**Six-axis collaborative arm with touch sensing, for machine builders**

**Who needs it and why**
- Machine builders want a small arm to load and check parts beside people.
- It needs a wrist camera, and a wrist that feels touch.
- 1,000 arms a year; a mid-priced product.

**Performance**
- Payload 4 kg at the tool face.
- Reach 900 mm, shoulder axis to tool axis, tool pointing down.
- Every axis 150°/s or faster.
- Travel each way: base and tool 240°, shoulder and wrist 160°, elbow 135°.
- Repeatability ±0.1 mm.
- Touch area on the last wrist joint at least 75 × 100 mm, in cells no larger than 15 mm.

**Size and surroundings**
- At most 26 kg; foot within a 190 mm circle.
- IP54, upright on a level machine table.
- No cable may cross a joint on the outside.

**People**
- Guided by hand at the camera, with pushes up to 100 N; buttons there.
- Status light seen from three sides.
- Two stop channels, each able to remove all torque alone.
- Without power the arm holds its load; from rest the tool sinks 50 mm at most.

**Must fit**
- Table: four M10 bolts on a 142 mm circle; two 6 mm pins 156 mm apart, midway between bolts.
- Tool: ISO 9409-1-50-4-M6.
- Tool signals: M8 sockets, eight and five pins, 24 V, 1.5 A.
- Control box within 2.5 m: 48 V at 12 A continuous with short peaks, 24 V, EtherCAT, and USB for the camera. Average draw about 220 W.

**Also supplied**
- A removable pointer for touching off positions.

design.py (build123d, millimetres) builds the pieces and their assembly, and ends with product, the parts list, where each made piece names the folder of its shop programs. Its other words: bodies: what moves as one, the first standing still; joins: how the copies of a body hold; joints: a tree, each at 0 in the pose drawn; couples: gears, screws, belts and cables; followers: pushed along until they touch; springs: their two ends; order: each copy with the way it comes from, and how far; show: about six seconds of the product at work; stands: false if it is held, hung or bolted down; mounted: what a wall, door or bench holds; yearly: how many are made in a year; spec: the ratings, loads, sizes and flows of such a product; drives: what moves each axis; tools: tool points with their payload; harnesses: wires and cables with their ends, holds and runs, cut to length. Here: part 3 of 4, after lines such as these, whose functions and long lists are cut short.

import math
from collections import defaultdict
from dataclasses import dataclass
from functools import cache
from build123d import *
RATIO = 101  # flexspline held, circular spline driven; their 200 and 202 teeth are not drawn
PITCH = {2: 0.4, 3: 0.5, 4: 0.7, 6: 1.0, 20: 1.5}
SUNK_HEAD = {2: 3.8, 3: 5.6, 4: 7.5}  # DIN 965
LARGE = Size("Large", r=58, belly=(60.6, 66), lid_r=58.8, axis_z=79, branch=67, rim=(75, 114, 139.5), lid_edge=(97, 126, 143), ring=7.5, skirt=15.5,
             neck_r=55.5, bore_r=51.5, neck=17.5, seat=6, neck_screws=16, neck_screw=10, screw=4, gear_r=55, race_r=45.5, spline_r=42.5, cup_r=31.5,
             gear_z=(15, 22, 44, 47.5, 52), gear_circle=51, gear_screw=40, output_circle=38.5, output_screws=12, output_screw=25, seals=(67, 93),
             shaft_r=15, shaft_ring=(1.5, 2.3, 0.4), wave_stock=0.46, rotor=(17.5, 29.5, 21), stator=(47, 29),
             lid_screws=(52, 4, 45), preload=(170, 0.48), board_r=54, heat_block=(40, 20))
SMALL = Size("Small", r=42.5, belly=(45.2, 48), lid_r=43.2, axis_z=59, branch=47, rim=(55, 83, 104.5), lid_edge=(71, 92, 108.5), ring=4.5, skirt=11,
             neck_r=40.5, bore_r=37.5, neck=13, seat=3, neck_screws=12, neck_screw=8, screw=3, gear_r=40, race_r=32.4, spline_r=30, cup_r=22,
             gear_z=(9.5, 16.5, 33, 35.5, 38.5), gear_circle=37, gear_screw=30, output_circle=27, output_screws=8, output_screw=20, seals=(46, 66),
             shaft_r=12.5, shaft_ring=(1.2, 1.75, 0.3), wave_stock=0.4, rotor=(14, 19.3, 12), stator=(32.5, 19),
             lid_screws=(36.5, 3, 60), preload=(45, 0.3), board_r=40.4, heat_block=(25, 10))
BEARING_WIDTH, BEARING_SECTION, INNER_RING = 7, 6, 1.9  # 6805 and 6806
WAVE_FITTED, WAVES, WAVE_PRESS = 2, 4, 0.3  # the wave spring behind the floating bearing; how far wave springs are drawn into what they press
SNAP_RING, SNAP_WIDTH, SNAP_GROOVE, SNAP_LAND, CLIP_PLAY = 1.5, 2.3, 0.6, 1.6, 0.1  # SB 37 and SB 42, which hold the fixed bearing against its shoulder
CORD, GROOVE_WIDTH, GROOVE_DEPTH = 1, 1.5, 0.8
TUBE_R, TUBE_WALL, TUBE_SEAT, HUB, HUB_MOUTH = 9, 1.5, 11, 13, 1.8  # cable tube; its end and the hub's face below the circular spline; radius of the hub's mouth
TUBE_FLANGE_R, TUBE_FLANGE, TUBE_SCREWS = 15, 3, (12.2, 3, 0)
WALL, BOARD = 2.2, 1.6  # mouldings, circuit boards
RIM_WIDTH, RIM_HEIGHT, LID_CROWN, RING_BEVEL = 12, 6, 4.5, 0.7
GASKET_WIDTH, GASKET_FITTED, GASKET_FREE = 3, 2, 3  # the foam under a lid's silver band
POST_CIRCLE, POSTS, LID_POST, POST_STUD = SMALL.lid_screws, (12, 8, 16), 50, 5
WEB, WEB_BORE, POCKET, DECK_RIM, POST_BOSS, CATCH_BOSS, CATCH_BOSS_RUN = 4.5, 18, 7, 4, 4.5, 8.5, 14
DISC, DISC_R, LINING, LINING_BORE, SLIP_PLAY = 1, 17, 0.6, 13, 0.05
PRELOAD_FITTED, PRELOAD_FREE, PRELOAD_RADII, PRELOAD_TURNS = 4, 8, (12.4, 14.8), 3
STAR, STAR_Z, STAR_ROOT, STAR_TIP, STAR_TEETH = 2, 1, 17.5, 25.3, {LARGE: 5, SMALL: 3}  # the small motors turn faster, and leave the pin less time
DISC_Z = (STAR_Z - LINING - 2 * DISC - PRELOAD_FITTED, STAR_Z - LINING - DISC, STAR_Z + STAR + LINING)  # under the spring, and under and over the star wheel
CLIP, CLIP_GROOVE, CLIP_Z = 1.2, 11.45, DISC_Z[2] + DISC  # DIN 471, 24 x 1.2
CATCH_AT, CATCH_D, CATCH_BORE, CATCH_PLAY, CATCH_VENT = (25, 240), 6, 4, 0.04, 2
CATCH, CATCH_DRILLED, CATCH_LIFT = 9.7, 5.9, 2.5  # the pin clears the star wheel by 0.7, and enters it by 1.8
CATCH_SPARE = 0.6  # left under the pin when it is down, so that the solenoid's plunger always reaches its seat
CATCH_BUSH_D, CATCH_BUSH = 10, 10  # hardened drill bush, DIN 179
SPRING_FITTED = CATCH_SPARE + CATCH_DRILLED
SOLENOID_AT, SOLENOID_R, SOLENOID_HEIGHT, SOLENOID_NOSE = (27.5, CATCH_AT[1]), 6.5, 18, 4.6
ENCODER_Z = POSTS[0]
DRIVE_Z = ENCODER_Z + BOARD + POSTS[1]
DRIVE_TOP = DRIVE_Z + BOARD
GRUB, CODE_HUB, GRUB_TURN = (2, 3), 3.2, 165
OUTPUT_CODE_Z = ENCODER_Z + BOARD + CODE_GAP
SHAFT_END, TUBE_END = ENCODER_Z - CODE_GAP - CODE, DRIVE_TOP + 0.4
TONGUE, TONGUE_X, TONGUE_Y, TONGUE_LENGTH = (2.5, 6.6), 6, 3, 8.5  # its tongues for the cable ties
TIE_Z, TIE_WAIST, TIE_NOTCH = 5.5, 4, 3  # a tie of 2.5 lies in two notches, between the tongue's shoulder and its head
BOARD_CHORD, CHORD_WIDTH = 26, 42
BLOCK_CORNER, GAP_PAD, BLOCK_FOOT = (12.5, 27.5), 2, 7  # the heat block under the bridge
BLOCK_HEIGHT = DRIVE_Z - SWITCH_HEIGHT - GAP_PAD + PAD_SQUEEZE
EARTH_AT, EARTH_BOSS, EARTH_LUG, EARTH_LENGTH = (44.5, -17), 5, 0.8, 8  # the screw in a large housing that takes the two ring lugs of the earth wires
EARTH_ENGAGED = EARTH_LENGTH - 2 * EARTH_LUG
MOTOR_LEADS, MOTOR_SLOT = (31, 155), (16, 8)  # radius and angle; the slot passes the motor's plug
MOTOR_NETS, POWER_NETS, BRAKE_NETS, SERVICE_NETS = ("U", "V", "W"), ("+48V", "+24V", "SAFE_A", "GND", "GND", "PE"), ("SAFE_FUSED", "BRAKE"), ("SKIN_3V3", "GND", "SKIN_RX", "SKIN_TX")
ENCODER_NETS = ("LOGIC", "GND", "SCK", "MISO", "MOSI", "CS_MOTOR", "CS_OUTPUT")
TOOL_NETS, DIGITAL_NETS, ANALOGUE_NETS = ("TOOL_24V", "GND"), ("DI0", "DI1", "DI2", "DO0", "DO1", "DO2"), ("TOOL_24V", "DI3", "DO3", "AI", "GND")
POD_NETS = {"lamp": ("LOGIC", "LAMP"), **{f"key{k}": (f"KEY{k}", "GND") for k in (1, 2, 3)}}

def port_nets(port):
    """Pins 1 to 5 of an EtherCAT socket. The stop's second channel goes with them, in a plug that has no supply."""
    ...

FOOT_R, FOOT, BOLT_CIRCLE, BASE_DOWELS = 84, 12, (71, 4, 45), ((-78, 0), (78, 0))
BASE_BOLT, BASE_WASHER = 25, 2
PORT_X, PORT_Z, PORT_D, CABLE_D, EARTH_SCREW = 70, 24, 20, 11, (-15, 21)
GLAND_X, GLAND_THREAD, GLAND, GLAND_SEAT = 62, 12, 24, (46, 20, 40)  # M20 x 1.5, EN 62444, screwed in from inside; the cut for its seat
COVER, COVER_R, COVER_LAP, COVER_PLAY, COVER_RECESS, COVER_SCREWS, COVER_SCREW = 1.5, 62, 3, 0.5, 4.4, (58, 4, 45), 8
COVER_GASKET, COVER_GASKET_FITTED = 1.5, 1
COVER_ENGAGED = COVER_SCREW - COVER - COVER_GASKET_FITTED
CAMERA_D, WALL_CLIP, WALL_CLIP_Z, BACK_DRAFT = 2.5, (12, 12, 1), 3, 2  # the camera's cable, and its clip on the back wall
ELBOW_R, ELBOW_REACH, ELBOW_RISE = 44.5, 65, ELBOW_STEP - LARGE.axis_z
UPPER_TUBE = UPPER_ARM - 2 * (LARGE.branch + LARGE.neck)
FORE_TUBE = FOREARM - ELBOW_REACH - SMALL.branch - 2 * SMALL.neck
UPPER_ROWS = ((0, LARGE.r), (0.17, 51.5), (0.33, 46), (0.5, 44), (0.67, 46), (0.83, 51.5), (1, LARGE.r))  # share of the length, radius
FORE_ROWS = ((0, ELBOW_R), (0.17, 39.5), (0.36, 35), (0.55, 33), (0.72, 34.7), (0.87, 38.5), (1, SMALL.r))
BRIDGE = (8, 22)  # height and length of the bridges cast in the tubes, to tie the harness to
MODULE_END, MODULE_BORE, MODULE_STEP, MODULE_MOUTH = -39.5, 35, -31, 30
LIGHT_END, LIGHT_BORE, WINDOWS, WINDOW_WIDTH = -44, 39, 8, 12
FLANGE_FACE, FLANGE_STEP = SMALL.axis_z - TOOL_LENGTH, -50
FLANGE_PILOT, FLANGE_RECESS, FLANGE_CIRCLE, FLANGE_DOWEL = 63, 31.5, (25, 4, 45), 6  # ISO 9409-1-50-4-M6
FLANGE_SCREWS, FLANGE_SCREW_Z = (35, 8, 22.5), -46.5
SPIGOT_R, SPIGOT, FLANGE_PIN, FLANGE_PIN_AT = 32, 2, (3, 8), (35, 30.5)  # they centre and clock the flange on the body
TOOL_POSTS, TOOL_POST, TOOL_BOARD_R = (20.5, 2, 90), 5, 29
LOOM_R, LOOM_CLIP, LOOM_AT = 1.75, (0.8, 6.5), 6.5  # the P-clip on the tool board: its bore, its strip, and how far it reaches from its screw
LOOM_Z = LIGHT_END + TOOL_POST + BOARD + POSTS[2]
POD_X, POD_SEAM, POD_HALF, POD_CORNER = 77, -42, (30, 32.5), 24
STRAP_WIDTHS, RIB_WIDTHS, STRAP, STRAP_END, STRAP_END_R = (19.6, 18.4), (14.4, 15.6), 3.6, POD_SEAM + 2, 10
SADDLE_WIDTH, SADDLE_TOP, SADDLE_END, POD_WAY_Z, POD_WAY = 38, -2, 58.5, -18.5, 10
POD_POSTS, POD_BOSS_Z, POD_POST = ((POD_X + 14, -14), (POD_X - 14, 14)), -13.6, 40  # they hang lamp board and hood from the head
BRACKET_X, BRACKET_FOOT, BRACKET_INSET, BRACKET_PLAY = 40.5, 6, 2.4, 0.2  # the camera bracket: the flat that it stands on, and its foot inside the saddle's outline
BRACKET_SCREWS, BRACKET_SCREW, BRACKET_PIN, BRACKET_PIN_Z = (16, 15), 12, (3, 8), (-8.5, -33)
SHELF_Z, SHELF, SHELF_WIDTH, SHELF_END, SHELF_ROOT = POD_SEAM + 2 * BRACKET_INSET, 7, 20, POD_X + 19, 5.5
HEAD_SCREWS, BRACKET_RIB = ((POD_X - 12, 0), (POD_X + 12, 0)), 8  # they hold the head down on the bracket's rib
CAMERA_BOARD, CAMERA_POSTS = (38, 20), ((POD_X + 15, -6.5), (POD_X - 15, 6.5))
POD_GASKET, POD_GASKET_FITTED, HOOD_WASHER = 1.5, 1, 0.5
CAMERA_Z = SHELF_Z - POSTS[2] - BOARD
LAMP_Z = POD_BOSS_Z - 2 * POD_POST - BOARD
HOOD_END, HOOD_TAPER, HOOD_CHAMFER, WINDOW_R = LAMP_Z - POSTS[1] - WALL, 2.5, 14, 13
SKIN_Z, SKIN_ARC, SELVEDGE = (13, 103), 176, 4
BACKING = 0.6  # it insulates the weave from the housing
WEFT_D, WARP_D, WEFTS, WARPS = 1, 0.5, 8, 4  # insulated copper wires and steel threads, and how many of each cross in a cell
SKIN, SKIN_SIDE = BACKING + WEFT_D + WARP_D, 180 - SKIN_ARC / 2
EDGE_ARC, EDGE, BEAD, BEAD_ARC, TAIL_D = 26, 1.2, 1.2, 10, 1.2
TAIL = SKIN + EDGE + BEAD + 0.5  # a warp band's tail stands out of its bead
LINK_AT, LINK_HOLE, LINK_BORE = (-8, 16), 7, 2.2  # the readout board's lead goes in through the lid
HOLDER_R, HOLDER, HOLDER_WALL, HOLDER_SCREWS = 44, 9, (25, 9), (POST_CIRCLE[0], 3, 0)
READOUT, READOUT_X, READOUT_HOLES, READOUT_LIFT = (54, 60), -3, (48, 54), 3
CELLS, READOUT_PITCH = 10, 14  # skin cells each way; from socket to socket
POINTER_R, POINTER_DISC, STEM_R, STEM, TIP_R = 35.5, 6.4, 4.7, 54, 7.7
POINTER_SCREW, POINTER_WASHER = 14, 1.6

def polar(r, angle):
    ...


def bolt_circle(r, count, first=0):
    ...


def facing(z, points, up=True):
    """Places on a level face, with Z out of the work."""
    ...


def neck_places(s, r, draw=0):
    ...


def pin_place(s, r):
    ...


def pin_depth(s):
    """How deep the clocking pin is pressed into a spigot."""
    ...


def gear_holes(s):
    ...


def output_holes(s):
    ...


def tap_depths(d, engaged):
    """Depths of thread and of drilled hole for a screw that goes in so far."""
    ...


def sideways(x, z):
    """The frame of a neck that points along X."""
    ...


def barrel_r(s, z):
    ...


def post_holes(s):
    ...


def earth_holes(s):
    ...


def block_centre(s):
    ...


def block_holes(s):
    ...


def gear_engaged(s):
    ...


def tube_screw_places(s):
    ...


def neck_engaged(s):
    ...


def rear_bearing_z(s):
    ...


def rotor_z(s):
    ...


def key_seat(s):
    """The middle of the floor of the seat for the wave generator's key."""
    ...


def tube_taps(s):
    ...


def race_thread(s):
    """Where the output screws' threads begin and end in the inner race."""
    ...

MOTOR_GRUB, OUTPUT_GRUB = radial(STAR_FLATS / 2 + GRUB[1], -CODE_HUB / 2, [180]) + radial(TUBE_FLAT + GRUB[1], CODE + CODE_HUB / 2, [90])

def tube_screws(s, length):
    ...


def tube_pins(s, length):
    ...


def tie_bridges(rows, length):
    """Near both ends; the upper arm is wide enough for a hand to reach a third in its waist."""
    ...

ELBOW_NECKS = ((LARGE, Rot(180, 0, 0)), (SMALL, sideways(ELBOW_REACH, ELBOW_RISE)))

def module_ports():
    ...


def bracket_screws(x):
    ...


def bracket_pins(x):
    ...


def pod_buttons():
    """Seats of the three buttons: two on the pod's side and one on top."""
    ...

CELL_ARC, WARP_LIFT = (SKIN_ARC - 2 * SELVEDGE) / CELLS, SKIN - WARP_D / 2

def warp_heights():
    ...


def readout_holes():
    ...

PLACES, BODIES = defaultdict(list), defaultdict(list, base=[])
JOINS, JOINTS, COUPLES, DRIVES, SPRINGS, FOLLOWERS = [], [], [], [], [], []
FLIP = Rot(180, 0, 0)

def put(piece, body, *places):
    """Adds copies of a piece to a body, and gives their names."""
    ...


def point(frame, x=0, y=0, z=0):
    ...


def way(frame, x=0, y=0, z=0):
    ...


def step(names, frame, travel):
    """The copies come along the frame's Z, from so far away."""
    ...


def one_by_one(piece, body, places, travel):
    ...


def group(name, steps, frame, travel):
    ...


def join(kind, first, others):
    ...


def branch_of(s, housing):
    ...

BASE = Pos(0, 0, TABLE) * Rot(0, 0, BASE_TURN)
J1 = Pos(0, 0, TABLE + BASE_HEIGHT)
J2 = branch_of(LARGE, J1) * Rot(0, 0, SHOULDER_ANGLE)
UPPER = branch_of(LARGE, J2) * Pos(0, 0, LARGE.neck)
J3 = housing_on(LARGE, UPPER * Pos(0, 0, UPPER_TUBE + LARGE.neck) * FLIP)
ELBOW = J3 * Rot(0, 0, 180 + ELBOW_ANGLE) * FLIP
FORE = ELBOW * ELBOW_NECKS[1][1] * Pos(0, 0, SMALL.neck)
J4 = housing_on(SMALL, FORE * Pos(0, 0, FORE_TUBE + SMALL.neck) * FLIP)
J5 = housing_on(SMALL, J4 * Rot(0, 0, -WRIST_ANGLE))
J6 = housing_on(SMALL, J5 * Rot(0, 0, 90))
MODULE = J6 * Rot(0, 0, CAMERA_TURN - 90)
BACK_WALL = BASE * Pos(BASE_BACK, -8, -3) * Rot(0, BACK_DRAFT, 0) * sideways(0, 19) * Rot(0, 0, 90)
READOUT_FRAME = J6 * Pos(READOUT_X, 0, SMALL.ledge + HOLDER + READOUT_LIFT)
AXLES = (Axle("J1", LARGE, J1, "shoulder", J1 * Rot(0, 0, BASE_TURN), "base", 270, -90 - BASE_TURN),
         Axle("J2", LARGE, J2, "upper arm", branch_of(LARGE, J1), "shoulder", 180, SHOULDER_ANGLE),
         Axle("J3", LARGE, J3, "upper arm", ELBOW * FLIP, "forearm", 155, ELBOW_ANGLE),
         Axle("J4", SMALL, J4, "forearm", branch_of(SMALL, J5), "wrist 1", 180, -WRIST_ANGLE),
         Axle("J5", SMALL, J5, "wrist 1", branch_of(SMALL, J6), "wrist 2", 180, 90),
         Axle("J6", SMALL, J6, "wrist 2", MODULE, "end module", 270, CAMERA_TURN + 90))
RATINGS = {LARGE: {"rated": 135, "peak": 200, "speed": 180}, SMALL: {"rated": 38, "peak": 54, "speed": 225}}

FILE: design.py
def fit_pins(s, spigot, link, seats):
    """The pins that clock a spigot in its neck."""
    steps = one_by_one(f"{s.name} neck pin", link, [seat * Pos(0, 0, -pin_depth(s)) for seat in seats], 15)
    join("press", spigot, [pin for each in steps for pin in each["put"]])
    return steps


def tube_frame(a):
    """Of its three places in the output plate, the cable tube takes the one that turns its flat to the housing's low side."""
    low_side = Vector(way(a.housing, *polar(1, GRUB_TURN)))
    return max((a.neck * Rot(0, 0, 360 * k / TUBE_SCREWS[1]) for k in range(TUBE_SCREWS[1])), key=lambda frame: frame.y_axis.direction.dot(low_side))

def fit_drive(a, housing):
    """Motor, gear and output, from the housing's open end."""
    s, frame, link, spinning = a.size, a.housing, a.housing_link, f"{a.name} rotor"
    fixed = lambda piece, z=0: put(f"{s.name} {piece}", link, frame * Pos(0, 0, z))
    turning = lambda piece, z=0: put(f"{s.name} {piece}", spinning, frame * Pos(0, 0, z))
    output = lambda piece, z=0: put(f"{s.name} {piece}", a.neck_link, a.neck * Pos(0, 0, z))
    front, sunk = s.gear_z[0] - BEARING_WIDTH, GROOVE_DEPTH - CORD / 2
    stator, shaft, rotor, cam = fixed("stator", s.web - s.stator[1]), turning("motor shaft"), turning("rotor", rotor_z(s)), turning("wave generator")
    flexspline, spline, plate, tube = fixed("flexspline"), output("circular spline"), output("output plate"), put(f"{s.name} cable tube", a.neck_link, tube_frame(a))
    rear_bearing = turning("bearing inner ring", rear_bearing_z(s)) + fixed("bearing outer ring", rear_bearing_z(s))
    front_bearing = turning("bearing inner ring", front) + output("bearing outer ring", front)
    rear_plate = fixed("bearing plate")
    gear_screws = put(f"{s.name} gear screw", link, *[frame * p for p in facing(s.gear_z[1], gear_holes(s), up=False)])
    output_screws = put(f"{s.name} output screw", a.neck_link, *[a.neck * p for p in facing(s.seat, output_holes(s), up=False)])
    join("glue", stator, housing)
    join("glue", rotor, shaft)
    join("press", shaft, [rear_bearing[0], front_bearing[0]])
    join("press", rear_plate, rear_bearing[1:])  # the front bearing floats on its wave spring

    inboard = a.name in ("J1", "J2")  # these housings turn, and their output plates stand on the link before
    on, moves = (a.neck_link, link) if inboard else (link, a.neck_link)
    axis = {"type": "hinge", "at": point(frame, z=s.gear_z[1]), "axis": way(frame, z=1)}
    JOINTS.append({"name": a.name, "on": on, "moves": moves, **axis, "range": [-a.travel - a.drawn, a.travel - a.drawn]})
    JOINTS.append({"name": spinning, "on": link, "moves": spinning, **axis})
    COUPLES.append({"follows": spinning, "drive": a.name, "ratio": -RATIO if inboard else RATIO, "between": cam + (flexspline if inboard else spline), "unit": True})
    DRIVES.append({"joint": a.name, "by": stator + rotor, **RATINGS[s], "brake": True})

    on_shaft = [{"put": shaft}, step(rotor, frame, 60), step(rear_plate, frame, -60), step(rear_bearing, frame, -60), step(fixed("snap ring", rear_bearing_z(s) - SNAP_RING), frame, -60),
                *one_by_one("Key", spinning, [frame * key_seat(s)], 15), step(fixed("rear seal", s.gear_z[3] + sunk), frame, -60)]
    on_plate = [{"put": plate}, *fit_pins(s, plate, a.neck_link, [a.neck * pin_place(s, s.bore_r)]),
                step(tube, frame, 20), step(put("Tube screw", a.neck_link, *[a.neck * p for p in tube_screw_places(s)]), frame, -10),
                step(output("front seal", s.gear_z[0] - sunk), frame, 120), step(output("wave spring", front - WAVE_FITTED), frame, 120)]
    return [step(stator, frame, -90), *group(f"{a.name} shaft", on_shaft, frame, -110), step(flexspline, frame, -60),
            step(fixed("outer race") + output("inner race"), frame, -60), step(gear_screws, frame, -70), step(spline, frame, -30),
            step(cam, frame, -60), step(turning("shaft ring", s.gear_z[0]), frame, -30), step(front_bearing, frame, -30),
            *group(f"{a.name} output", on_plate, frame, -120), step(output_screws, frame, -40)]


def fit_brake(a, deck):
    """The sprung catch pin in the deck; on the motor shaft the star wheel in its slip clutch, and the code ring. Gives the steps and the pin."""
    link, well = a.housing_link, deck * Pos(*polar(*CATCH_AT), -CATCH_BUSH)
    spinning, slipping, catching = (f"{a.name} {part}" for part in ("rotor", "slip", "catch"))
    on_shaft = lambda piece, z: put(piece, spinning, deck * Pos(0, 0, z))
    bush, spring, pin = put("Catch bush", link, well), put("Brake spring", link, well), put("Catch pin", catching, well * Pos(0, 0, CATCH_SPARE))
    seat, lower, upper = (on_shaft("Friction disc", z) for z in DISC_Z)
    under, over = (on_shaft("Brake lining", z) for z in (STAR_Z - LINING, STAR_Z + STAR))
    star = put(f"{a.size.name} star wheel", slipping, deck * Pos(0, 0, STAR_Z))
    join("press", bush, [f"{a.size.name} housing-{a.copy}"])
    join("glue", under, lower)
    join("glue", over, upper)
    JOINTS.append({"name": slipping, "type": "hinge", "on": spinning, "moves": slipping, "at": point(deck, z=STAR_Z + STAR / 2), "axis": way(deck, z=1), "holds_by": under + star})
    JOINTS.append({"name": catching, "type": "slide", "on": link, "moves": catching, "at": point(well, z=CATCH / 2), "axis": way(deck, z=1), "range": [0, CATCH_LIFT]})
    SPRINGS.append({"copy": spring[0], "from": [link, point(well)], "to": [catching, point(well, z=SPRING_FITTED)]})
    stack = (bush, spring, pin, seat, on_shaft(f"{a.size.name} preload spring", DISC_Z[0] + DISC), lower, under, star, over, upper, on_shaft("Circlip", CLIP_Z), on_shaft("Motor code ring", SHAFT_END))
    return [*[step(names, deck, 60) for names in stack], *one_by_one("Set screw", spinning, [deck * Pos(0, 0, SHAFT_END) * MOTOR_GRUB], 10)], pin


def fit_boards(a, deck):
    """Brake, encoders, solenoid, heat block and both boards, from the lid's side."""
    s, link, pushing = a.size, a.housing_link, f"{a.name} plunger"
    here = lambda piece, z, points=((0, 0),): put(piece, link, *[deck * p for p in facing(z, points)])
    (steps, pin), posts = fit_brake(a, deck), bolt_circle(*POST_CIRCLE)
    on_tube = tube_frame(a) * Pos(0, 0, s.deck + OUTPUT_CODE_Z)
    code_ring = [step(put("Output code ring", a.neck_link, on_tube), deck, 50), *one_by_one("Set screw", a.neck_link, [on_tube * OUTPUT_GRUB], 10)]
    seat = deck * Pos(*polar(*SOLENOID_AT), ENCODER_Z + BOARD)
    solenoid = put("Brake solenoid", link, seat) + put("Solenoid plunger", pushing, seat)
    block, pad = here(f"{s.name} heat block", 0), here(f"{s.name} gap pad", BLOCK_HEIGHT, [block_centre(s)])
    board, bush = here(f"{s.name} drive board", DRIVE_Z), here("Tube bush", DRIVE_TOP)
    join("glue", pad, block)
    join("glue", bush, board)
    JOINTS.append({"name": pushing, "type": "slide", "on": link, "moves": pushing, "at": point(seat), "axis": way(seat, z=1), "range": [0, CATCH_LIFT]})
    DRIVES.append({"joint": pushing, "by": solenoid, "rated": 2, "peak": 2, "speed": 100})  # 1000 ampere-turns on a 5 mm plunger, across the whole stroke
    FOLLOWERS.append({"joint": f"{a.name} catch", "between": pin + solenoid[1:], "toward": 1})
    sensor = [{"put": here("Encoder board", ENCODER_Z)}, step(solenoid, deck, 20), step(put("Solenoid nut", link, seat * Pos(0, 0, -BOARD - 3)), deck, -15)]
    steps += [step(block, deck, 60), step(here("Screw M3x12", BLOCK_FOOT, block_holes(s)), deck, 60), step(here(f"Spacer {POSTS[0]}", 0, posts), deck, 70),
              *group(f"{a.name} sensor", sensor, deck, 60), *code_ring, *[step(names, deck, 50) for names in (here(f"Spacer {POSTS[1]}", ENCODER_Z + BOARD, posts), pad, board, bush)]]
    if s is SMALL:
        return [*steps, step(here(f"Spacer {POSTS[2]}", DRIVE_TOP, posts), deck, 40)]
    return [*steps, step(here("Screw M3x6", DRIVE_TOP, posts), deck, 40), step(here(f"Spacer {LID_POST}", 0, bolt_circle(*s.lid_screws)), deck, 70)]


def build_joint(a):
    """A whole joint, built and run in on the bench."""
    housing = put(f"{a.size.name} housing", a.housing_link, a.housing)
    return [{"put": housing}, *fit_drive(a, housing), *fit_boards(a, a.housing * Pos(0, 0, a.size.deck))]


def close_neck(s, link, frame, band):
    """Radial screws through a neck, and the rubber band over them."""
    screws = one_by_one(f"{s.name} neck screw", link, [frame * p for p in neck_places(s, s.neck_r)], 15)
    return [*screws, {"put": put(band, link, frame * Pos(0, 0, s.ring)), "in_place": "opened"}]  # the band waits, stretched, on the next piece and is slid into its place


def seam_ring(a):
    return step(put(f"{a.size.name} seam ring", a.neck_link, a.neck), a.neck, 25)


def close_output(a):
    return close_neck(a.size, a.neck_link, a.neck, f"{a.size.name} gap band")


def collar(kind, link, frame):
    return step(put(f"{kind} tube collar", link, frame), frame, 25)


def close_tube(s, kind, link, frame):
    return close_neck(s, link, frame, f"{kind} tube band")


def close_lid(a):
    """The last lid lets the skin's lead through, and the board holder takes its rim's place."""
    s, link, frame, last = a.size, a.housing_link, a.housing, a is AXLES[-1]
    lid, band, gasket = (put(piece, link, frame) for piece in ("Skin lid" if last else f"{s.name} lid", f"{s.name} silver band", f"{s.name} lid gasket"))
    rubber = put("Lid grommet", link, frame * Pos(*LINK_AT, s.ledge + LID_CROWN)) if last else put(f"{s.name} lid rim", link, frame * Pos(0, 0, s.ledge))
    join("glue", band, lid + gasket)
    join("press", rubber, lid)  # a rim is stretched over the crown
    cover = [{"put": lid}, step(band, frame, -80), {"put": gasket, "in_place": "wound"}]
    return [*[step(put("Earth screw", link, frame * p * Pos(0, 0, 2 * EARTH_LUG)), frame, 70) for p in earth_holes(s)], *group(f"{a.name} lid", cover, frame, 80),
            step(put("Screw M3x6", link, *[frame * p for p in facing(s.ledge, bolt_circle(*s.lid_screws))]), frame, 15), step(rubber, frame, 15)]


def fit_end_module():
    """Body and pod are built on the bench. Flange and hood close them on the arm, once the harnesses are plugged in."""
    link, pod = "end module", MODULE * Pos(POD_X, 0, 0)
    here = lambda piece, places=(Location(),): put(piece, link, *[MODULE * p for p in places])
    head, inserts = here("Pod head"), here("Insert", facing(POD_BOSS_Z, POD_POSTS + HEAD_SCREWS, up=False))
    hood, window = here("Pod hood"), here("Camera window", [Pos(POD_X, 0, HOOD_END + WALL - 1)])
    join("press", head, inserts)  # knurled, and melted in with a hot tip
    gasket, flange, light_ring = here("Pod gasket"), here("Tool flange"), here("Light ring")
    join("glue", window, hood)
    join("glue", gasket, head)
    join("glue", light_ring, flange)
    buttons = [MODULE * p for p in pod_buttons()]
    in_head = [{"put": head}, step(inserts, pod, -50), *[step(put("Button nut", link, p * Pos(0, 0, -STRAP - 2)), pod, -60) for p in reversed(buttons)],
               *one_by_one("Button", link, buttons, 20), {"put": gasket, "in_place": "wound"}]
    pin, on_board = here("Flange pin", facing(MODULE_END - FLANGE_PIN[1] / 2, [polar(*FLANGE_PIN_AT)])), facing(LIGHT_END + TOOL_POST + BOARD, bolt_circle(*TOOL_POSTS))
    join("press", pin, flange)
    on_flange = [{"put": flange}, step(pin, MODULE, 15), step(light_ring, MODULE, 15), step(here(f"Spacer {TOOL_POST}", facing(LIGHT_END, bolt_circle(*TOOL_POSTS))), MODULE, 15),
                 step(here("Tool board", [Pos(0, 0, LIGHT_END + TOOL_POST)]), MODULE, 15), step(here(f"Spacer {POSTS[2]}", on_board[:1]), MODULE, 15), step(here("Screw M3x5", on_board[1:]), MODULE, 15),
                 step(here("Loom clip", [Pos(0, TOOL_POSTS[0], LOOM_Z)]), MODULE, 15), step(here("Screw M3x6", [Pos(0, TOOL_POSTS[0], LOOM_Z + 2 * LOOM_CLIP[0])]), MODULE, 15)]
    analogue, digital, button = [MODULE * p for p in module_ports()]
    body, bush = here("Module body"), here("Pod bush", [sideways(MODULE_BORE, POD_WAY_Z)])
    join("press", bush, body)
    outward, dowels = MODULE * sideways(0, 0), here("Bracket pin", bracket_pins(BRACKET_X - BRACKET_PIN[1] / 2))
    join("press", body, dowels)
    join("glue", head, body)  # the bracket holds the head, and the glue is a bed of sealant that peels off
    on_body = [{"put": body}, step(dowels, outward, 15), step(here("Camera bracket"), outward, 15),
               step(here("Bracket screw", bracket_screws(BRACKET_X + BRACKET_FOOT)), outward, 70), step(bush, outward, -15),
               *group("pod head", in_head, outward, 65), step(here("Head screw", facing(SHELF_Z, HEAD_SCREWS, up=False)), pod, -50),
               *one_by_one("Analogue socket", link, [analogue], 20), *one_by_one("Socket cap", link, [analogue * Pos(0, 0, 2)], 10),
               *one_by_one("Digital socket", link, [digital], 20), *one_by_one("Button", link, [button], 20),
               step(here(f"Spacer {POSTS[2]}", facing(SHELF_Z, CAMERA_POSTS, up=False)), pod, -30), step(here("Camera", [Pos(POD_X, 0, CAMERA_Z)]), pod, -30),
               step(here("Screw M3x6", facing(CAMERA_Z, CAMERA_POSTS, up=False)), pod, -60),
               *[step(here(f"Spacer {POD_POST}", facing(POD_BOSS_Z - k * POD_POST, POD_POSTS, up=False)), pod, -60) for k in range(2)], step(here("Lamp board", [Pos(POD_X, 0, LAMP_Z)]), pod, -20),
               step(here(f"Spacer {POSTS[1]}", facing(LAMP_Z, POD_POSTS, up=False)), pod, -20), seam_ring(AXLES[5])]
    return [*group("end module", on_body, MODULE, -30), *close_output(AXLES[5]), step(here("Light seal", [Pos(0, 0, MODULE_END + GROOVE_DEPTH - CORD / 2)]), MODULE, -15),
            *group("flange", on_flange, MODULE, -70), step(here("Screw M3x12", facing(FLANGE_SCREW_Z, bolt_circle(*FLANGE_SCREWS), up=False)), MODULE, -25),
            *group("hood", [{"put": hood}, step(window, pod, 70)], pod, -70), step(here("Sealing washer", facing(HOOD_END, POD_POSTS, up=False)), pod, -15),
            step(here("Screw M3x6", facing(HOOD_END - HOOD_WASHER, POD_POSTS, up=False)), pod, -15)]


def build_base():
    under = COVER_RECESS - COVER_GASKET_FITTED - COVER
    cover, gasket = put("Base cover", "base", BASE * Pos(0, 0, under)), put("Cover gasket", "base", BASE * Pos(0, 0, under + COVER))
    base, clip = put("Base", "base", BASE), put("Wall clip", "base", BACK_WALL)
    join("glue", gasket, cover)
    join("glue", clip, base)
    return [{"put": base}, step(clip, BACK_WALL, 15), *one_by_one("Cable gland", "base", [BASE * sideways(GLAND_X, PORT_Z) * FLIP], 20),
            *one_by_one("Earth screw", "base", [BASE * Pos(0, EARTH_SCREW[0]) * sideways(PORT_X, EARTH_SCREW[1])], 20),
            *group("cover", [{"put": cover}, step(gasket, BASE, 15)], BASE, -15),
            step(put("Cover screw", "base", *[BASE * p for p in facing(under, bolt_circle(*COVER_SCREWS), up=False)]), BASE, -15),
            step(put("Base washer", "base", *[BASE * p for p in facing(FOOT, bolt_circle(*BOLT_CIRCLE))]), BASE, 80),
            step(put("Base bolt", "base", *[BASE * p for p in facing(FOOT + BASE_WASHER, bolt_circle(*BOLT_CIRCLE))]), BASE, 100), seam_ring(AXLES[0])]


def fit_skin_and_pointer():
    link, top, tool = "wrist 2", J6 * Pos(0, 0, SMALL.ledge), MODULE * Pos(0, 0, FLANGE_FACE) * FLIP
    skin, cotton, edge, wrap = put("Tactile skin", link, J6), put("Skin cotton", link, J6), put("Skin edge", link, J6 * Rot(0, 0, SKIN_SIDE)), put("Arm wrap", "upper arm", UPPER)
    wefts = put("Skin weft", link, *[J6 * Rot(0, 0, SKIN_SIDE + SELVEDGE + k * CELL_ARC) for k in range(CELLS)])
    warps = [name for k in range(CELLS) for name in put(f"Skin warp {k + 1}", link, J6)]
    pointer, tip = put("Pointer", "end module", tool), put("Pointer tip", "end module", tool * Pos(0, 0, STEM))
    join("glue", skin, ["Small housing-3", *edge, *wefts])
    join("glue", edge, warps + cotton)
    join("glue", wrap, ["Upper arm-1", "Large tube collar-1", "Large tube collar-2"])
    join("glue", tip, pointer)
    holder, pad = put("Board holder", link, top), put("Board pad", link, top * Pos(READOUT_X - READOUT_HOLES[0] / 2, 0, HOLDER))
    join("glue", pad, holder)
    weave = [{"put": skin}, {"put": wefts, "in_place": "threaded"}, {"put": warps + cotton, "in_place": "threaded"}, {"put": edge, "in_place": "poured"}]
    return [{"put": wrap, "in_place": "wound"}, *group("skin", weave, J6 * sideways(0, 0), -60),
            step(holder, top, 20), step(pad, top, 20), step(put("Holder screw", link, *[top * p for p in facing(HOLDER, bolt_circle(*HOLDER_SCREWS))]), top, 40),
            step(put("Readout board", link, READOUT_FRAME), top, 20),
            step(put("Tapping screw 2.2x6.5", link, *[READOUT_FRAME * p for p in facing(BOARD, readout_holes())]), top, 20),
            step(pointer, tool, 60), step(put("Pointer washer", "end module", *[tool * p for p in facing(POINTER_DISC, bolt_circle(*FLANGE_CIRCLE))]), tool, 70),
            step(put("Pointer screw", "end module", *[tool * p for p in facing(POINTER_DISC + POINTER_WASHER, bolt_circle(*FLANGE_CIRCLE))]), tool, 70), step(tip, tool, 15)]


def build_arm():
    """From the base outward. Each harness is tied into its link on the bench, and its free end is threaded through the next piece as that comes on."""
    a1, a2, a3, a4, a5, a6 = AXLES
    shoulder, elbow, wrist = branch_of(LARGE, J2), branch_of(LARGE, J3), branch_of(SMALL, J4)
    bend = ELBOW * ELBOW_NECKS[1][1]
    on_elbow = [{"put": put("Elbow", "forearm", ELBOW)}, seam_ring(a3), collar("Elbow", "forearm", bend)]
    upper, fore = put("Upper arm", "upper arm", UPPER), put("Forearm", "forearm", FORE)
    upper_arm = [{"put": upper}, *fit_pins(LARGE, upper, "upper arm", [UPPER * p for p in tube_pins(LARGE, UPPER_TUBE)])]
    forearm = [{"put": fore}, *fit_pins(SMALL, fore, "forearm", [FORE * p for p in tube_pins(SMALL, FORE_TUBE)]),
               *group("elbow", on_elbow, FORE, -30), *close_tube(SMALL, "Elbow", "forearm", bend)]
    return [*build_base(),
            *group("J1", [*build_joint(a1), seam_ring(a2)], J1, 30), *close_output(a1),
            *group("J2", [*build_joint(a2), collar("Large", "upper arm", shoulder)], J2, 30), *close_output(a2),
            *group("upper tube", upper_arm, UPPER, 30), *close_tube(LARGE, "Large", "upper arm", shoulder),
            *group("J3", [*build_joint(a3), collar("Large", "upper arm", elbow)], UPPER, 30), *close_tube(LARGE, "Large", "upper arm", elbow),
            *group("fore tube", forearm, ELBOW, 30), *close_output(a3),
            *group("J4", [*build_joint(a4), collar("Small", "forearm", wrist)], FORE, 30), *close_tube(SMALL, "Small", "forearm", wrist),
            *group("J5", [*build_joint(a5), seam_ring(a4)], J4, -30), *close_output(a4),
            *group("J6", [*build_joint(a6), seam_ring(a5)], J5, -30), *close_output(a5), *fit_end_module(),
            *[lid_step for a in AXLES for lid_step in close_lid(a)], *fit_skin_and_pointer()]


ORDER = build_arm()
BASE_BOLTS = [name for name in BODIES["base"] if name.startswith("Base bolt")]


# ================================================================ wiring
# Rails, all from the control box, through the base cable and on from joint to joint:
#   +48V  the motors: 4.6 A in ordinary use, 12 A (the box's limit and its slow fuse) without end, 27 A for tenths of a second. The box's chopper stays on it and takes
#         the braking energy. The three wrist joints share 5 A, behind a fuse on the third drive board.
#   +24V  logic, tool, light ring and lamp: 2.5 A, fused at 3 A. Each board has its own 0.5 A fuse, and the tool sockets a resettable one of 2 A, which holds their 1.5 A when warm.
#   SAFE_A  24 V for gate drivers and brake coils, which pull in one after another: fused at 3 A, and at 1.5 A on each board.
#   SAFE_B  24 V, limited to 0.1 A, which lets each controller's signals through to its bridge and brake.
#   USB_5V  the camera's 0.2 A. Its pair is thicker than the data pair, and thickest in the base cable, which is 3 m long.
#   PE    as thick as the feed beside it: to a screw in each large housing, and in the wrist through a post of each board. The base takes a bonding lead at its earth screw.
# The stop button has two contacts. One cuts SAFE_A and the other SAFE_B; either alone takes away all torque and lets the brakes in, and opens the box's contactor in +48V.
# The box gives the two staggered test pulses and each drive reads both back, so that a short to a live wire, or between the two, is found in running.
# EtherCAT goes from each board's OUT to the next one's IN in two twisted pairs. The camera has two of its own: USB, and its 5 V and return.
# In the arm the pairs are fine wires with no screen or jacket, which would not bear the twist: the earthed castings screen them, and no motor lead runs beside them.
# The most is J6's 270 degrees on the 102 mm along its axis, 2650 degrees a metre; the pairs' wires bear 3950 and more, and that joint's thickest wire 2990.
# In each joint the drive board has the motor on J5 (harness "motor"), the brake's solenoid on J6 ("brake") and both encoders on J7 ("encoders").
# The tool board has the tool sockets on J3, J4 and J10, the free button on J5, and the lamp and the pod's buttons on J6 to J9.
# The readout board has the skin on J1 ("Weft") and J2 ("Warp"), and takes 3.3 V, 20 mA from J8 of the last drive board, to which it reports ("Skin link").
# The wires are fine-stranded, and lie untwisted in a loose braid that is tied on both sides of each joint. All plugs pass the cable tubes, one behind the other.
SIGNAL_COLOURS = ("red", "black", "yellow", "green", "blue", "white", "grey", "brown")
FEED_AMPS, WRIST_AMPS, LOGIC_AMPS, SAFE_AMPS = 12, 5, 2.5, 0.5
CAMERA_NETS = (("USB_5V", "red", 0.2), ("USB_N", "white", 0.02), ("USB_P", "green", 0.02), ("USB_0V", "black", 0.2))


def socket(board, ref, **more):
    return {"board": board, "ref": ref, **more}


def leads(copy, frame, **more):
    """The wires that a unit comes with; they leave along the frame's Z, in a row along its X."""
    return {"on": copy, "by": "lead", "at": point(frame), "out": way(frame, z=1), "row": way(frame, x=1), **more}


def along(frame, **more):
    return {"at": point(frame), "along": way(frame, z=1), **more}


def braided(*via):
    return {"via": list(via), "cover": "braid"}


def deck_of(a):
    return a.housing * Pos(0, 0, a.size.deck)


def on_board(a, x, y, z):
    return deck_of(a) * Pos(x, y, DRIVE_TOP + z)


def drive_socket(a, ref, **more):
    return socket(f"{a.size.name} drive board-{a.copy}", ref, **more)


def down_tube(a, x):
    """Through the hollow shaft."""
    return [point(a.housing, x, 0, z) for z in (a.size.deck, a.size.gear_z[0] - HUB + 6)]


def down_channel(a, y):
    """Past the stator to the branch."""
    return [point(deck_of(a), a.size.stator[0] + 6.5, y, -2)]


def bush_tie(a, side, after):
    """The chain's ties are on a tongue over the tube and on the one over the board's edge; the camera's cable has the second tongue over the tube."""
    at = {"tube": (3.3 - TONGUE_X, 0, TIE_Z), "branch": (BOARD_CHORD + 5.9, TONGUE_Y, -TIE_Z), "camera": (TONGUE_X - 1.6, 0, TIE_Z)}[side]
    return along(on_board(a, *at), tie=f"Tube bush-{a.number}", after=after)


def bridge_ties(copy, frame, rows, length, x, y, after=None):
    """Gives the ties at a tube's bridges, and the run between them."""
    places = [frame * bridge * Pos(x - BRIDGE[0], y) for bridge in tie_bridges(rows, length)]
    span = math.ceil((places[1].position - places[0].position).length) + 1
    ties = {f"{copy[:-2]} {k}": along(place, tie=copy, after=after or copy) for k, place in enumerate(places, 1)}
    return ties, [item for name in ties for item in (span, name)][1:]


TUBES = (("Upper arm-1", UPPER, UPPER_ROWS, UPPER_TUBE), ("Forearm-1", FORE, FORE_ROWS, FORE_TUBE))
TAILS = {"tube": {"supply": 32, "data": 40, "feed": 56, "earth": 78}, "branch": {"supply": 30, "data": 58, "feed": 56, "earth": 58}}  # from a tie to its plugs


def earth_lug(a, side):
    """The two lugs lie one on the other under the screw's head."""
    screw = f"Earth screw-{a.number + 1}"
    frame = deck_of(a) * Pos(*EARTH_AT) * {"branch": Rot(0, 0, 165), "tube": Pos(0, 0, EARTH_LUG) * Rot(0, 0, 120)}[side]
    return {"on": screw, "by": "ring M4", "at": point(frame), "out": way(frame, x=1), "row": way(frame, z=1), "after": screw}


def chain_end(name, a, side, feed, after):
    """Plugs, tie and tails at one end of a length of the chain: "a" is the end toward the base."""
    refs = {"supply": "J1" if side == "tube" else "J2", "data": "J4" if name == "a" else "J3", **({"feed": "J8" if side == "tube" else "J9"} if feed else {})}
    tails = TAILS[side] | ({"data": 80 if side == "branch" else 46} if a is AXLES[2] else {})  # the third joint is entered by its branch
    ends = {plug: drive_socket(a, ref, keyed="by length", after=after) for plug, ref in refs.items()} | ({"earth": earth_lug(a, side)} if feed else {})
    return {"ends": {f"{name} {plug}": end for plug, end in ends.items()}, "holds": {name: bush_tie(a, side, after=after)}, "runs": [[name, tails[plug], f"{name} {plug}"] for plug in ends]}


def supply_wires(motors):
    """With the feed of all motors, of the wrist's, or of none."""
    back = motors + LOGIC_AMPS + SAFE_AMPS
    rails = [("+24V", "supply.2", 22, "orange", LOGIC_AMPS)]
    rails += {FEED_AMPS: [("PE", "earth.1", 16, "green-yellow", 0), ("+48V", "feed.2", 16, "red", motors), ("GND", "feed.1", 16, "black", back)],
              WRIST_AMPS: [("PE", "supply.6", 20, "green-yellow", 0), ("+48V", "supply.1", 20, "red", motors), *[("GND", f"supply.{pin}", 20, "black", back / 2) for pin in (4, 5)]],
              0: [("PE", "supply.6", 22, "green-yellow", 0), ("GND", "supply.4", 22, "black", LOGIC_AMPS)]}[motors]
    if motors:
        rails += [("SAFE_A", "supply.3", 22, "yellow", SAFE_AMPS), ("SAFE_B", "data.5", 26, "violet", 0.01)]
    return [[net, f"a {pin}", f"b {pin}", f"AWG{gauge} flex PTFE {colour}", amps] for net, pin, gauge, colour, amps in rails]


def data_pairs():
    """Each port's sending pair meets the other's receiving pair. The two wires of a pair are twisted together from plug to plug, a turn in 12 mm."""
    lines = zip(port_nets("OUT"), (3, 4, 1, 2), ("orange", "white", "blue", "grey"))
    return [[f"{net}>{port_nets('IN')[far - 1]}", f"a data.{pin}", f"b data.{far}", f"AWG30 flex PTFE twisted pair {colour}", 0.02] for pin, (net, far, colour) in enumerate(lines, 1)]


def chain_length(name, after, motors, first, second, via, holds=()):
    return {"name": name, "after": after, "ends": first["ends"] | second["ends"], "holds": first["holds"] | second["holds"] | dict(holds),
            "runs": [*first["runs"], braided("a", *via, "b"), *second["runs"]], "wires": supply_wires(motors) + data_pairs()}


CAMERA_PAIRS = {"base": BACK_WALL * sideways(-20, WALL_CLIP_Z) * FLIP * Rot(0, 0, 90), "elbow": deck_of(AXLES[2]) * Pos(LARGE.room_r - DECK_RIM, -7, -1) * Rot(0, 145, 0)}  # the plug pairs in the camera's cable


def camera_plug(pair, mate, outboard, **more):
    frame = CAMERA_PAIRS[pair] * FLIP if outboard else CAMERA_PAIRS[pair]
    on, plug = {"base": ("Base-1", "JST PA 4"), "elbow": ("Large housing-3", "PicoBlade 4")}[pair]
    return {pair: leads(on, frame, by=plug, mates=f"{mate}.{pair}", **more)}


def base_cable():
    """It comes from the control box. The gland is tightened on it while the base is open, and its jacket ends behind the gland."""
    outer, inner = BASE * Pos(190, -40, CABLE_D / 2 + 0.5) * Rot(0, 0, 150) * sideways(0, 0), BASE * sideways(GLAND_X - GLAND - 5, PORT_Z)
    top = chain_end("b", AXLES[0], "tube", True, "@J1")
    wires = [[net.split(">")[-1], f"a.{pin}", *rest] for pin, (net, _, *rest) in enumerate(supply_wires(FEED_AMPS) + data_pairs() + camera_lead("a", "base", supply=22), 1)]
    sections = {"AWG16": 1.5, "AWG22": 0.34, "AWG26": 0.14, "AWG28": 0.08, "AWG30": 0.08}
    hybrid = {"kind": "3x1.5 + 4x0.34 + 1x0.14 + 6x0.08 black screened PTFE robot cable, with screened EtherCAT and USB pairs", "d": CABLE_D, "from": "box", "to": "a",
              "cores": [[net, str(pin), str(pin), f"{size.split()[-1]} {sections[size.split()[0]]} mm2", amps] for pin, (net, _, _, size, amps) in enumerate(wires, 1)]}
    return {"name": "Base cable", "after": "Cable gland-1", "wires": wires, "cables": [hybrid],
            "ends": {"box": {"by": "open", "at": point(outer), "out": way(outer, z=1)}, "a": along(inner, by="strip"), **top["ends"], **camera_plug("base", "Camera cable lower", False)},
            "holds": {"gland": along(BASE * sideways(GLAND_X - 6, PORT_Z), by="Cable gland-1"), **top["holds"]},
            "runs": [["box", 145.5, "gland", 23, "a"], braided("a", 228, point(BASE, -5, -12, PORT_Z + 6), *reversed(down_tube(AXLES[0], -2)), "b"), *top["runs"], braided("a", 145, point(BASE, -30, 28, 18), "base")]}

def chain():
    """Each length is plugged and tied into its joint or tube on the bench, and at its other end as the next piece comes on."""
    a1, a2, a3, a4, a5, a6 = AXLES
    (upper_ties, upper), (fore_ties, fore) = (bridge_ties(*tube, -3.4, 0) for tube in TUBES)
    clip = MODULE * Pos(0, TOOL_POSTS[0] + LOOM_AT) * sideways(0, LOOM_Z + LOOM_R + LOOM_CLIP[0])
    tool = {"ends": {"b supply": socket("Tool board-1", "J1"), "b data": socket("Tool board-1", "J2")}, "holds": {"b": along(clip, by="Loom clip-1")},
            "runs": [["b", 32, "b supply"], ["b", 30, "b data"]]}
    coil = [point(MODULE, *polar(r, angle), z) for r, angle, z in ((10, -100, -13), (22, -30, -17), (26, 30, -20))]
    lengths = [
        chain_length("Chain J2", "Tube bush-1", FEED_AMPS, chain_end("a", a1, "branch", True, "Tube bush-1"), chain_end("b", a2, "tube", True, "@J2"),
                     [180, *down_channel(a1, 3), *reversed(down_tube(a2, -2))]),
        chain_length("Chain upper arm", "Upper arm-1", FEED_AMPS, chain_end("a", a2, "branch", True, "@upper tube"), chain_end("b", a3, "branch", True, "@J3"),
                     [125, *down_channel(a2, 3), *upper, 125, *down_channel(a3, 3)], upper_ties),
        chain_length("Chain J3", "Forearm-1", WRIST_AMPS, chain_end("a", a3, "tube", False, "@fore tube"), chain_end("b", a4, "branch", False, "@J4"),
                     [305, *down_tube(a3, -2), point(ELBOW, 18, 0, ELBOW_RISE), *fore, 88, *down_channel(a4, 3)], fore_ties),
        *[chain_length(f"Chain {a.name}", f"Tube bush-{b.number}", WRIST_AMPS, chain_end("a", a, "tube", False, f"@{b.name}"), chain_end("b", b, "branch", False, f"Tube bush-{b.number}"),
                       [141, *down_tube(a, -2), *down_channel(b, 3)]) for a, b in ((a4, a5), (a5, a6))],
        chain_length("Chain J6", "@end module", 0, chain_end("a", a6, "tube", False, "@end module"), tool, [215, *down_tube(a6, -2), *coil])]
    next(wire for wire in lengths[2]["wires"] if wire[0] == "+48V")[0] = "WRIST>+48V"
    return lengths


def camera_lead(first, second, supply=26, data=28):
    """White is twisted with green for the data, and red with black for the supply; their sizes are AWG."""
    lines = zip(CAMERA_NETS, (supply, data, data, supply))
    return [[net, f"{first}.{pin}", f"{second}.{pin}", f"AWG{gauge} flex PTFE twisted pair {colour}", amps] for pin, ((net, colour, amps), gauge) in enumerate(lines, 1)]


def camera_cables():
    """Beside the chain, from the base to the elbow and from there to the camera. Their small plugs are threaded through each piece as that comes on."""
    a1, a2, a3, a4, a5, a6 = AXLES
    (upper_ties, upper), (fore_ties, fore) = bridge_ties(*TUBES[0], 2, -3.6, "@upper tube"), bridge_ties(*TUBES[1], 2, 3.6)
    ties = lambda *axles: {a.name: bush_tie(a, "camera", "@fore tube" if a is a3 else f"@{a.name}") for a in axles}
    inward = lambda a: [*down_channel(a, -7), point(on_board(a, BOARD_CHORD + 8, -4, 7)), a.name]
    wall, post = BACK_WALL * sideways(0, WALL_CLIP_Z), MODULE * Pos(*POD_POSTS[1], SHELF_Z + SHELF + 4) * Pos(4.6, 0)
    lower = ["base", 16, "wall", 240, point(BASE, -35, -25, 22), *reversed(down_tube(a1, 4)), "J1", 224, *inward(a1)[1::-1], *reversed(down_tube(a2, 4)), "J2", 180, *inward(a2)[1::-1],
             *upper, 95, "elbow"]
    higher = ["elbow", 86, "J3", 305, *down_tube(a3, 4), point(ELBOW, 18, -8, ELBOW_RISE), *fore, 140, *inward(a4), 193, *down_tube(a4, 4), *inward(a5), 193, *down_tube(a5, 4), *inward(a6),
              187, *down_tube(a6, 4), point(MODULE, MODULE_BORE, 2, POD_WAY_Z), point(MODULE, POD_POSTS[1][0], 7.5, POD_WAY_Z), "pod", 29, "camera"]
    return [{"name": "Camera cable lower", "after": "Cable gland-1", "runs": [braided(*lower)], "wires": camera_lead("base", "elbow"),
             "holds": {"wall": along(wall, by="Wall clip-1"), **ties(a1, a2), **upper_ties},
             "ends": {**camera_plug("base", "Base cable", True), **camera_plug("elbow", "Camera cable upper", False, after="@fore tube")}},
            {"name": "Camera cable upper", "after": "Forearm-1", "runs": [braided(*higher)], "wires": camera_lead("elbow", "camera"),
             "holds": {**ties(a3, a4, a5, a6), **fore_ties, "pod": along(post, tie=f"Spacer {POD_POST}-2", after="@end module")},
             "ends": {**camera_plug("elbow", "Camera cable lower", True, after="@fore tube"),
                      "camera": leads("Camera-1", MODULE * Pos(POD_X - 4, 7, CAMERA_Z + BOARD), by="PicoBlade 4", after="@end module")}}]


def straight_wires(nets, size, colours, amps, first="a", second="b"):
    return [[net, f"{first}.{pin}", f"{second}.{pin}", f"{size} {colour}", load] for pin, (net, colour, load) in enumerate(zip(nets, colours, amps), 1)]


def joint_wiring(a):
    s, deck, board = a.size, deck_of(a), f"{a.size.name} drive board-{a.copy}"
    stator = a.housing * Pos(*polar(*MOTOR_LEADS), s.web) * Rot(0, 0, MOTOR_LEADS[1] - 90)
    coil = deck * Pos(*polar(*SOLENOID_AT), ENCODER_Z + BOARD + SOLENOID_HEIGHT) * Pos(-4.5, 0) * Rot(0, 0, 90)
    size, amps = ("AWG16 PTFE", 11) if s is LARGE else ("AWG20 PTFE", 4)  # at rated torque; half as much again for the moments of speeding up
    return [{"name": f"{a.name} motor", "after": board, "ends": {"a": drive_socket(a, "J5"), "b": leads(f"{s.name} stator-{a.copy}", stator, pitch=2.2)},
             "runs": [["a", 52, point(deck, *polar(*MOTOR_LEADS), ENCODER_Z), "b"]], "wires": straight_wires(MOTOR_NETS, size, ("black", "red", "white"), [amps] * 3)},
            {"name": f"{a.name} brake", "after": board, "ends": {"a": drive_socket(a, "J6"), "b": leads(f"Brake solenoid-{a.number}", coil, pitch=1.2)},
             "runs": [["a", 20, "b"]], "wires": straight_wires(BRAKE_NETS, "AWG26 PTFE", SIGNAL_COLOURS, (0.2, 0.2))},
            {"name": f"{a.name} encoders", "after": board, "ends": {"a": drive_socket(a, "J7"), "b": socket(f"Encoder board-{a.number}", "J1")},
             "runs": [["a", 20, "b"]], "wires": straight_wires(ENCODER_NETS, "AWG30 PTFE", SIGNAL_COLOURS, [0.03] * len(ENCODER_NETS))}]


def module_wiring():
    """These leads are plugged into the tool board while the flange is held off the body."""
    behind = lambda seat: MODULE * seat * Pos(0, 0, -9) * FLIP

    def port(copy, seat, nets, **plugs):
        amps = lambda net: 1.5 if TOOL_NETS[0] in nets and net in TOOL_NETS else 0.1
        return {"name": f"{copy[:-2]} leads", "after": copy, "runs": [[ref, 76, "b"] for ref in plugs],
                "ends": {**{ref: socket("Tool board-1", ref, keyed="by colour") for ref in plugs}, "b": leads(copy, behind(seat) * Rot(0, 0, 90), pitch=0.9)},
                "wires": [[net, f"{ref}.{pin}", f"b.{nets.index(net) + 1}", f"AWG26 PTFE {SIGNAL_COLOURS[nets.index(net)]}", amps(net)] for ref, pins in plugs.items() for pin, net in enumerate(pins, 1)]}

    (analogue, digital, button), free = module_ports(), ("KEY4", "GND")
    ports = [port("Analogue socket-1", analogue, ANALOGUE_NETS, J4=ANALOGUE_NETS), port("Button-4", button, free, J5=free),
             port("Digital socket-1", digital, (TOOL_NETS[0], *DIGITAL_NETS, TOOL_NETS[1]), J3=DIGITAL_NETS, J10=TOOL_NETS)]
    pod = {"Lamp lead": ("Lamp board-1", socket("Lamp board-1", "J1"), ("LOGIC>+24V", "LAMP"), 165),
           **{f"Button {k} leads": (f"Button-{k}", leads(f"Button-{k}", behind(seat), pitch=2), POD_NETS[f"key{k}"], 115) for k, seat in enumerate(pod_buttons(), 1)}}
    for k, ((name, (copy, end, nets, length)), (y, z)) in enumerate(zip(pod.items(), (polar(2.3, angle) for angle in (255, 205, 155, 105)))):  # side by side through the bush, and past the bracket's rib
        via = [point(MODULE, x, y + aside, POD_WAY_Z + z) for x, aside in ((10, 0), (MODULE_BORE, 0), (BRACKET_X + BRACKET_FOOT, 0), (HEAD_SCREWS[0][0], -BRACKET_RIB - 3))]
        ports.append({"name": name, "after": copy, "ends": {"a": socket("Tool board-1", f"J{6 + k}", keyed="by colour"), "b": end}, "runs": [["a", length, *via, "b"]],
                      "wires": straight_wires(nets, "AWG30 PTFE", (SIGNAL_COLOURS[2 + k], "black"), (0.02, 0.02))})
    return ports


def on_skin(angle, z, lift):
    """A frame over the skin: X outward, Z up."""
    return J6 * Rot(0, 0, angle) * Pos(barrel_r(SMALL, z) + lift, 0, z)


def skin_wiring():
    wires = lambda name, colours: [[f"{name}{k}", f"a.{k + 1}", f"cell{k}.1", f"AWG28 silicone {colours[k % len(colours)]}", 0.001] for k in range(CELLS)]
    knots = {"left": (128, 30, (0, 1, 2)), "middle": (172, 19, (3, 4, 5)), "right": (220, 52, (6, 7, 8, 9))}  # angle, length, cells
    tails = (26, 15, 15, 22, 13, 20, 19, 13, 23, 36)
    weft = {"name": "Weft", "after": "Readout board-1", "wires": wires("WEFT", ["black"]),
            "ends": {"a": socket("Readout board-1", "J1", keyed="by length"),
                     **{f"cell{k}": leads(f"Skin weft-{k + 1}", on_skin(SKIN_SIDE + SELVEDGE + (k + 0.5) * CELL_ARC, SKIN_Z[1], BACKING + WEFT_D / 2), by="solder") for k in range(CELLS)}},
            "holds": {"fork": along(READOUT_FRAME * Pos(0, READOUT_PITCH) * sideways(-READOUT[0] / 2 - 8, BOARD + 1.5) * FLIP),
                      **{name: along(on_skin(angle, SMALL.ledge + 4, 2.3) * FLIP, by="glue", on="Board holder-1") for name, (angle, *_) in knots.items()}},
            "runs": [["a", 6, "fork"], *[["fork", length, name] for name, (_, length, _) in knots.items()],
                     *[[name, tails[k], f"cell{k}"] for name, (*_, cells) in knots.items() for k in cells]]}
    heights = warp_heights()[::-1]
    forks = {f"fork{k}": along(on_skin(SKIN_SIDE - 6, heights[2 * k] + 12, 9) * FLIP) for k in range(CELLS // 2)}
    warp = {"name": "Warp", "after": "Readout board-1", "wires": wires("WARP", ["red", "black", "yellow", "black", "black"]), "holds": forks,
            "ends": {"a": socket("Readout board-1", "J2", keyed="by length"),
                     **{f"cell{k}": leads(f"Skin warp {CELLS - k}-1", on_skin(SKIN_SIDE + BEAD_ARC, z, TAIL) * Rot(60, 20, 0), by="solder") for k, z in enumerate(heights)}},
            "runs": [["a", 31, "fork0"], {"via": [item for name in forks for item in (17.6, name)][1:], "cover": "tape"}, *[[f"fork{k // 2}", 18 + 8 * (k % 2), f"cell{k}"] for k in range(CELLS)]]}
    link = {"name": "Skin link", "after": "Small drive board-3", "wires": straight_wires((f"{SERVICE_NETS[0]}>+3V3", *SERVICE_NETS[1:]), "AWG30 PTFE", SIGNAL_COLOURS, [0.03] * len(SERVICE_NETS)),
            "ends": {"a": drive_socket(AXLES[-1], "J8"), "b": socket("Readout board-1", "J7")},
            "holds": {"lid": along(J6 * Pos(*LINK_AT, SMALL.ledge + LID_CROWN - WALL / 2), by="Lid grommet-1", after="Lid grommet-1")}, "runs": [{"via": ["a", 30, "lid", 22, "b"], "cover": "sleeve"}]}
    return [weft, warp, link]


HARNESSES = [*[harness for a in AXLES for harness in joint_wiring(a)], base_cable(), *chain(), *camera_cables(), *module_wiring(), *skin_wiring()]


# ================================================================ what each piece is
def thread(male, d, start, end, pitch=None, at=(0, 0)):
    return {"male": male, "d": d, "pitch": pitch or PITCH[d], "from": [*at, start], "to": [*at, end]}


def taps(places, d, depth, pitch=None):
    return [{"male": False, "d": d, "pitch": pitch or PITCH[d], "from": point(p), "to": point(p, z=-depth)} for p in places]


def blind_taps(places, d, engaged):
    return taps(places, d, tap_depths(d, engaged)[0])


def made(name, material, finish, **more):
    return {name: {"folder": name.lower().replace(" ", "_"), "material": material, "finish": finish, **more}}


def bought(name, sold_as, finish=None, **more):
    return {name: {"bought": sold_as, **({"finish": finish} if finish else {}), **more}}


CASTING, BAR, STEEL_STRIP, ALLOY_STEEL, MOULDING = "aluminium A356", "aluminium 6061-T6", "steel C45", "alloy steel 42CrMo4", "PC-ABS"
DARK, BLUE_GREY, SILVER, GREY_RUBBER = "#555555 paint", "#87939b paint", "#c4c6c9 paint", "#77787a rubber"


def joint_pieces(s):
    n, large = s.name, s is LARGE
    pick = lambda for_large, for_small: for_large if large else for_small
    gear = f"strain wave reducer set, hat type, size {pick('25, high torque', 17)}, 100:1"
    race = f"sealed crossed roller bearing for size {pick(25, 17)} hat gear, {2 * s.gear_r} mm"
    motor = pick("frameless servo motor 94 x 29, 48 V 570 W, 1.8 N m at 11 A", "frameless servo motor 65 x 19, 48 V 200 W, 0.5 N m at 4 A")
    bearing = pick("ball bearing 6806-2RS C3 30 x 42 x 7", "ball bearing 6805-2RS C3 25 x 37 x 7")
    return {
        **made(f"{n} housing", CASTING, DARK, threads=blind_taps(facing(s.gear_z[4], gear_holes(s), up=False), s.screw, gear_engaged(s))
               + blind_taps(facing(s.deck, post_holes(s) + block_holes(s)), 3, POST_STUD) + blind_taps(earth_holes(s), 4, EARTH_ENGAGED)),
        **made(f"{n} lid", MOULDING, DARK), **made(f"{n} silver band", MOULDING, SILVER), **made(f"{n} lid rim", "rubber NBR", "#5c5c5c rubber"),
        **bought(f"{n} lid gasket", f"self-adhesive closed-cell EPDM foam strip {GASKET_WIDTH} x {GASKET_FREE}", "#505050 rubber", material="foam", grams=pick(0.4, 0.3)),
        **made(f"{n} seam ring", BAR, "aluminium"), **made(f"{n} tube collar", BAR, DARK), **made(f"{n} gap band", "rubber NBR", GREY_RUBBER),
        **made(f"{n} tube band", "rubber NBR", GREY_RUBBER),
        **made(f"{n} output plate", BAR, "aluminium", threads=blind_taps(neck_places(s, s.bore_r), s.screw, neck_engaged(s))),
        **made(f"{n} bearing plate", BAR, "aluminium"), **made(f"{n} motor shaft", ALLOY_STEEL, "steel"), **made(f"{n} cable tube", BAR, "aluminium", threads=taps(tube_taps(s), 2, TUBE_FLANGE)),
        **made(f"{n} drive board", "FR4", "green"), **made(f"{n} heat block", BAR, "aluminium"), **made(f"{n} star wheel", STEEL_STRIP, "blackened steel"),
        **bought(f"{n} gap pad", "self-adhesive soft thermal pad {} x {} x {}, 3 W/m K".format(*s.heat_block, GAP_PAD), "grey rubber", material="silicone", grams=pick(4.8, 1.5)),
        **bought(f"{n} preload spring", f"crest-to-crest wave spring 30 x 24 x {PRELOAD_FREE}, {s.preload[0]} N at {PRELOAD_FITTED} mm", "steel", material="spring steel", grams=pick(2.1, 1.4), flexible=True),
        **bought(f"{n} snap ring", f"snap ring clip SB {2 * s.bearing_r:g}, for a bore", "blackened steel", material="spring steel", grams=3, flexible=True),
        **bought(f"{n} shaft ring", f"snap ring clip SW {2 * s.shaft_r:g}, for a shaft", "blackened steel", material="spring steel", grams=pick(2.5, 1.3), flexible=True),
        **bought(f"{n} stator", motor, "copper", grams=pick(750, 235)), **bought(f"{n} rotor", motor, "blackened steel", grams=pick(270, 47)),
        **bought(f"{n} circular spline", gear, "steel", grams=pick(115, 60)), **bought(f"{n} flexspline", gear, "steel", grams=pick(115, 52)),
        **bought(f"{n} wave generator", gear, "steel", grams=pick(130, 56)), **bought(f"{n} outer race", race, "steel", grams=pick(480, 205)),
        **bought(f"{n} inner race", race, "steel", grams=pick(540, 200), threads=[thread(False, s.screw, *race_thread(s), at=at) for at in output_holes(s)]),
        **bought(f"{n} bearing inner ring", bearing, "steel", grams=pick(9, 8)), **bought(f"{n} bearing outer ring", bearing, "steel", grams=pick(17, 14)),
        **bought(f"{n} wave spring", f"wave spring washer for a {2 * s.bearing_r:g} mm bearing, 3.8 free, 100 N at {WAVE_FITTED} mm", "blackened steel", material="spring steel", grams=1, flexible=True),
        **bought(f"{n} front seal", f"ORING {s.seals[0]}x{CORD}"), **bought(f"{n} rear seal", f"ORING {s.seals[1]}x{CORD}"),
        **bought(f"{n} gear screw", f"ISO4762 M{s.screw}x{s.gear_screw}"), **bought(f"{n} output screw", f"ISO4762 M{s.screw}x{s.output_screw}"),
        **bought(f"{n} neck pin", "ISO2338 {}x{}".format(*s.pin)),
        **bought(f"{n} neck screw", f"countersunk screw DIN 965 TX M{s.screw}x{s.neck_screw} 10.9", "blackened steel", material="steel", grams=pick(1.2, 0.5),
                 threads=[thread(True, s.screw, (s.screw - SUNK_HEAD[s.screw]) / 2, -s.neck_screw)])}


SOLENOID = "tubular push solenoid 13 x 18 with captive plunger, 24 ohm, 1 W holding; 2 N at 2.5 mm on a pulse of 24 V"
PIECES = {
    **joint_pieces(LARGE), **joint_pieces(SMALL),
    **made("Base", CASTING, BLUE_GREY, threads=blind_taps(facing(COVER_RECESS, bolt_circle(*COVER_SCREWS), up=False), 3, COVER_ENGAGED)
           + taps([Pos(0, EARTH_SCREW[0]) * sideways(PORT_X, EARTH_SCREW[1])], 4, PORT_X - GLAND_X) + taps([sideways(PORT_X, PORT_Z)], PORT_D, PORT_X - GLAND_X)),
    **made("Base cover", "aluminium 5052-H32", "aluminium"), **made("Cover gasket", "foam", "black rubber"), **made("Skin lid", MOULDING, DARK),
    **made("Upper arm", CASTING, DARK, threads=taps(tube_screws(LARGE, UPPER_TUBE), LARGE.screw, neck_engaged(LARGE))),
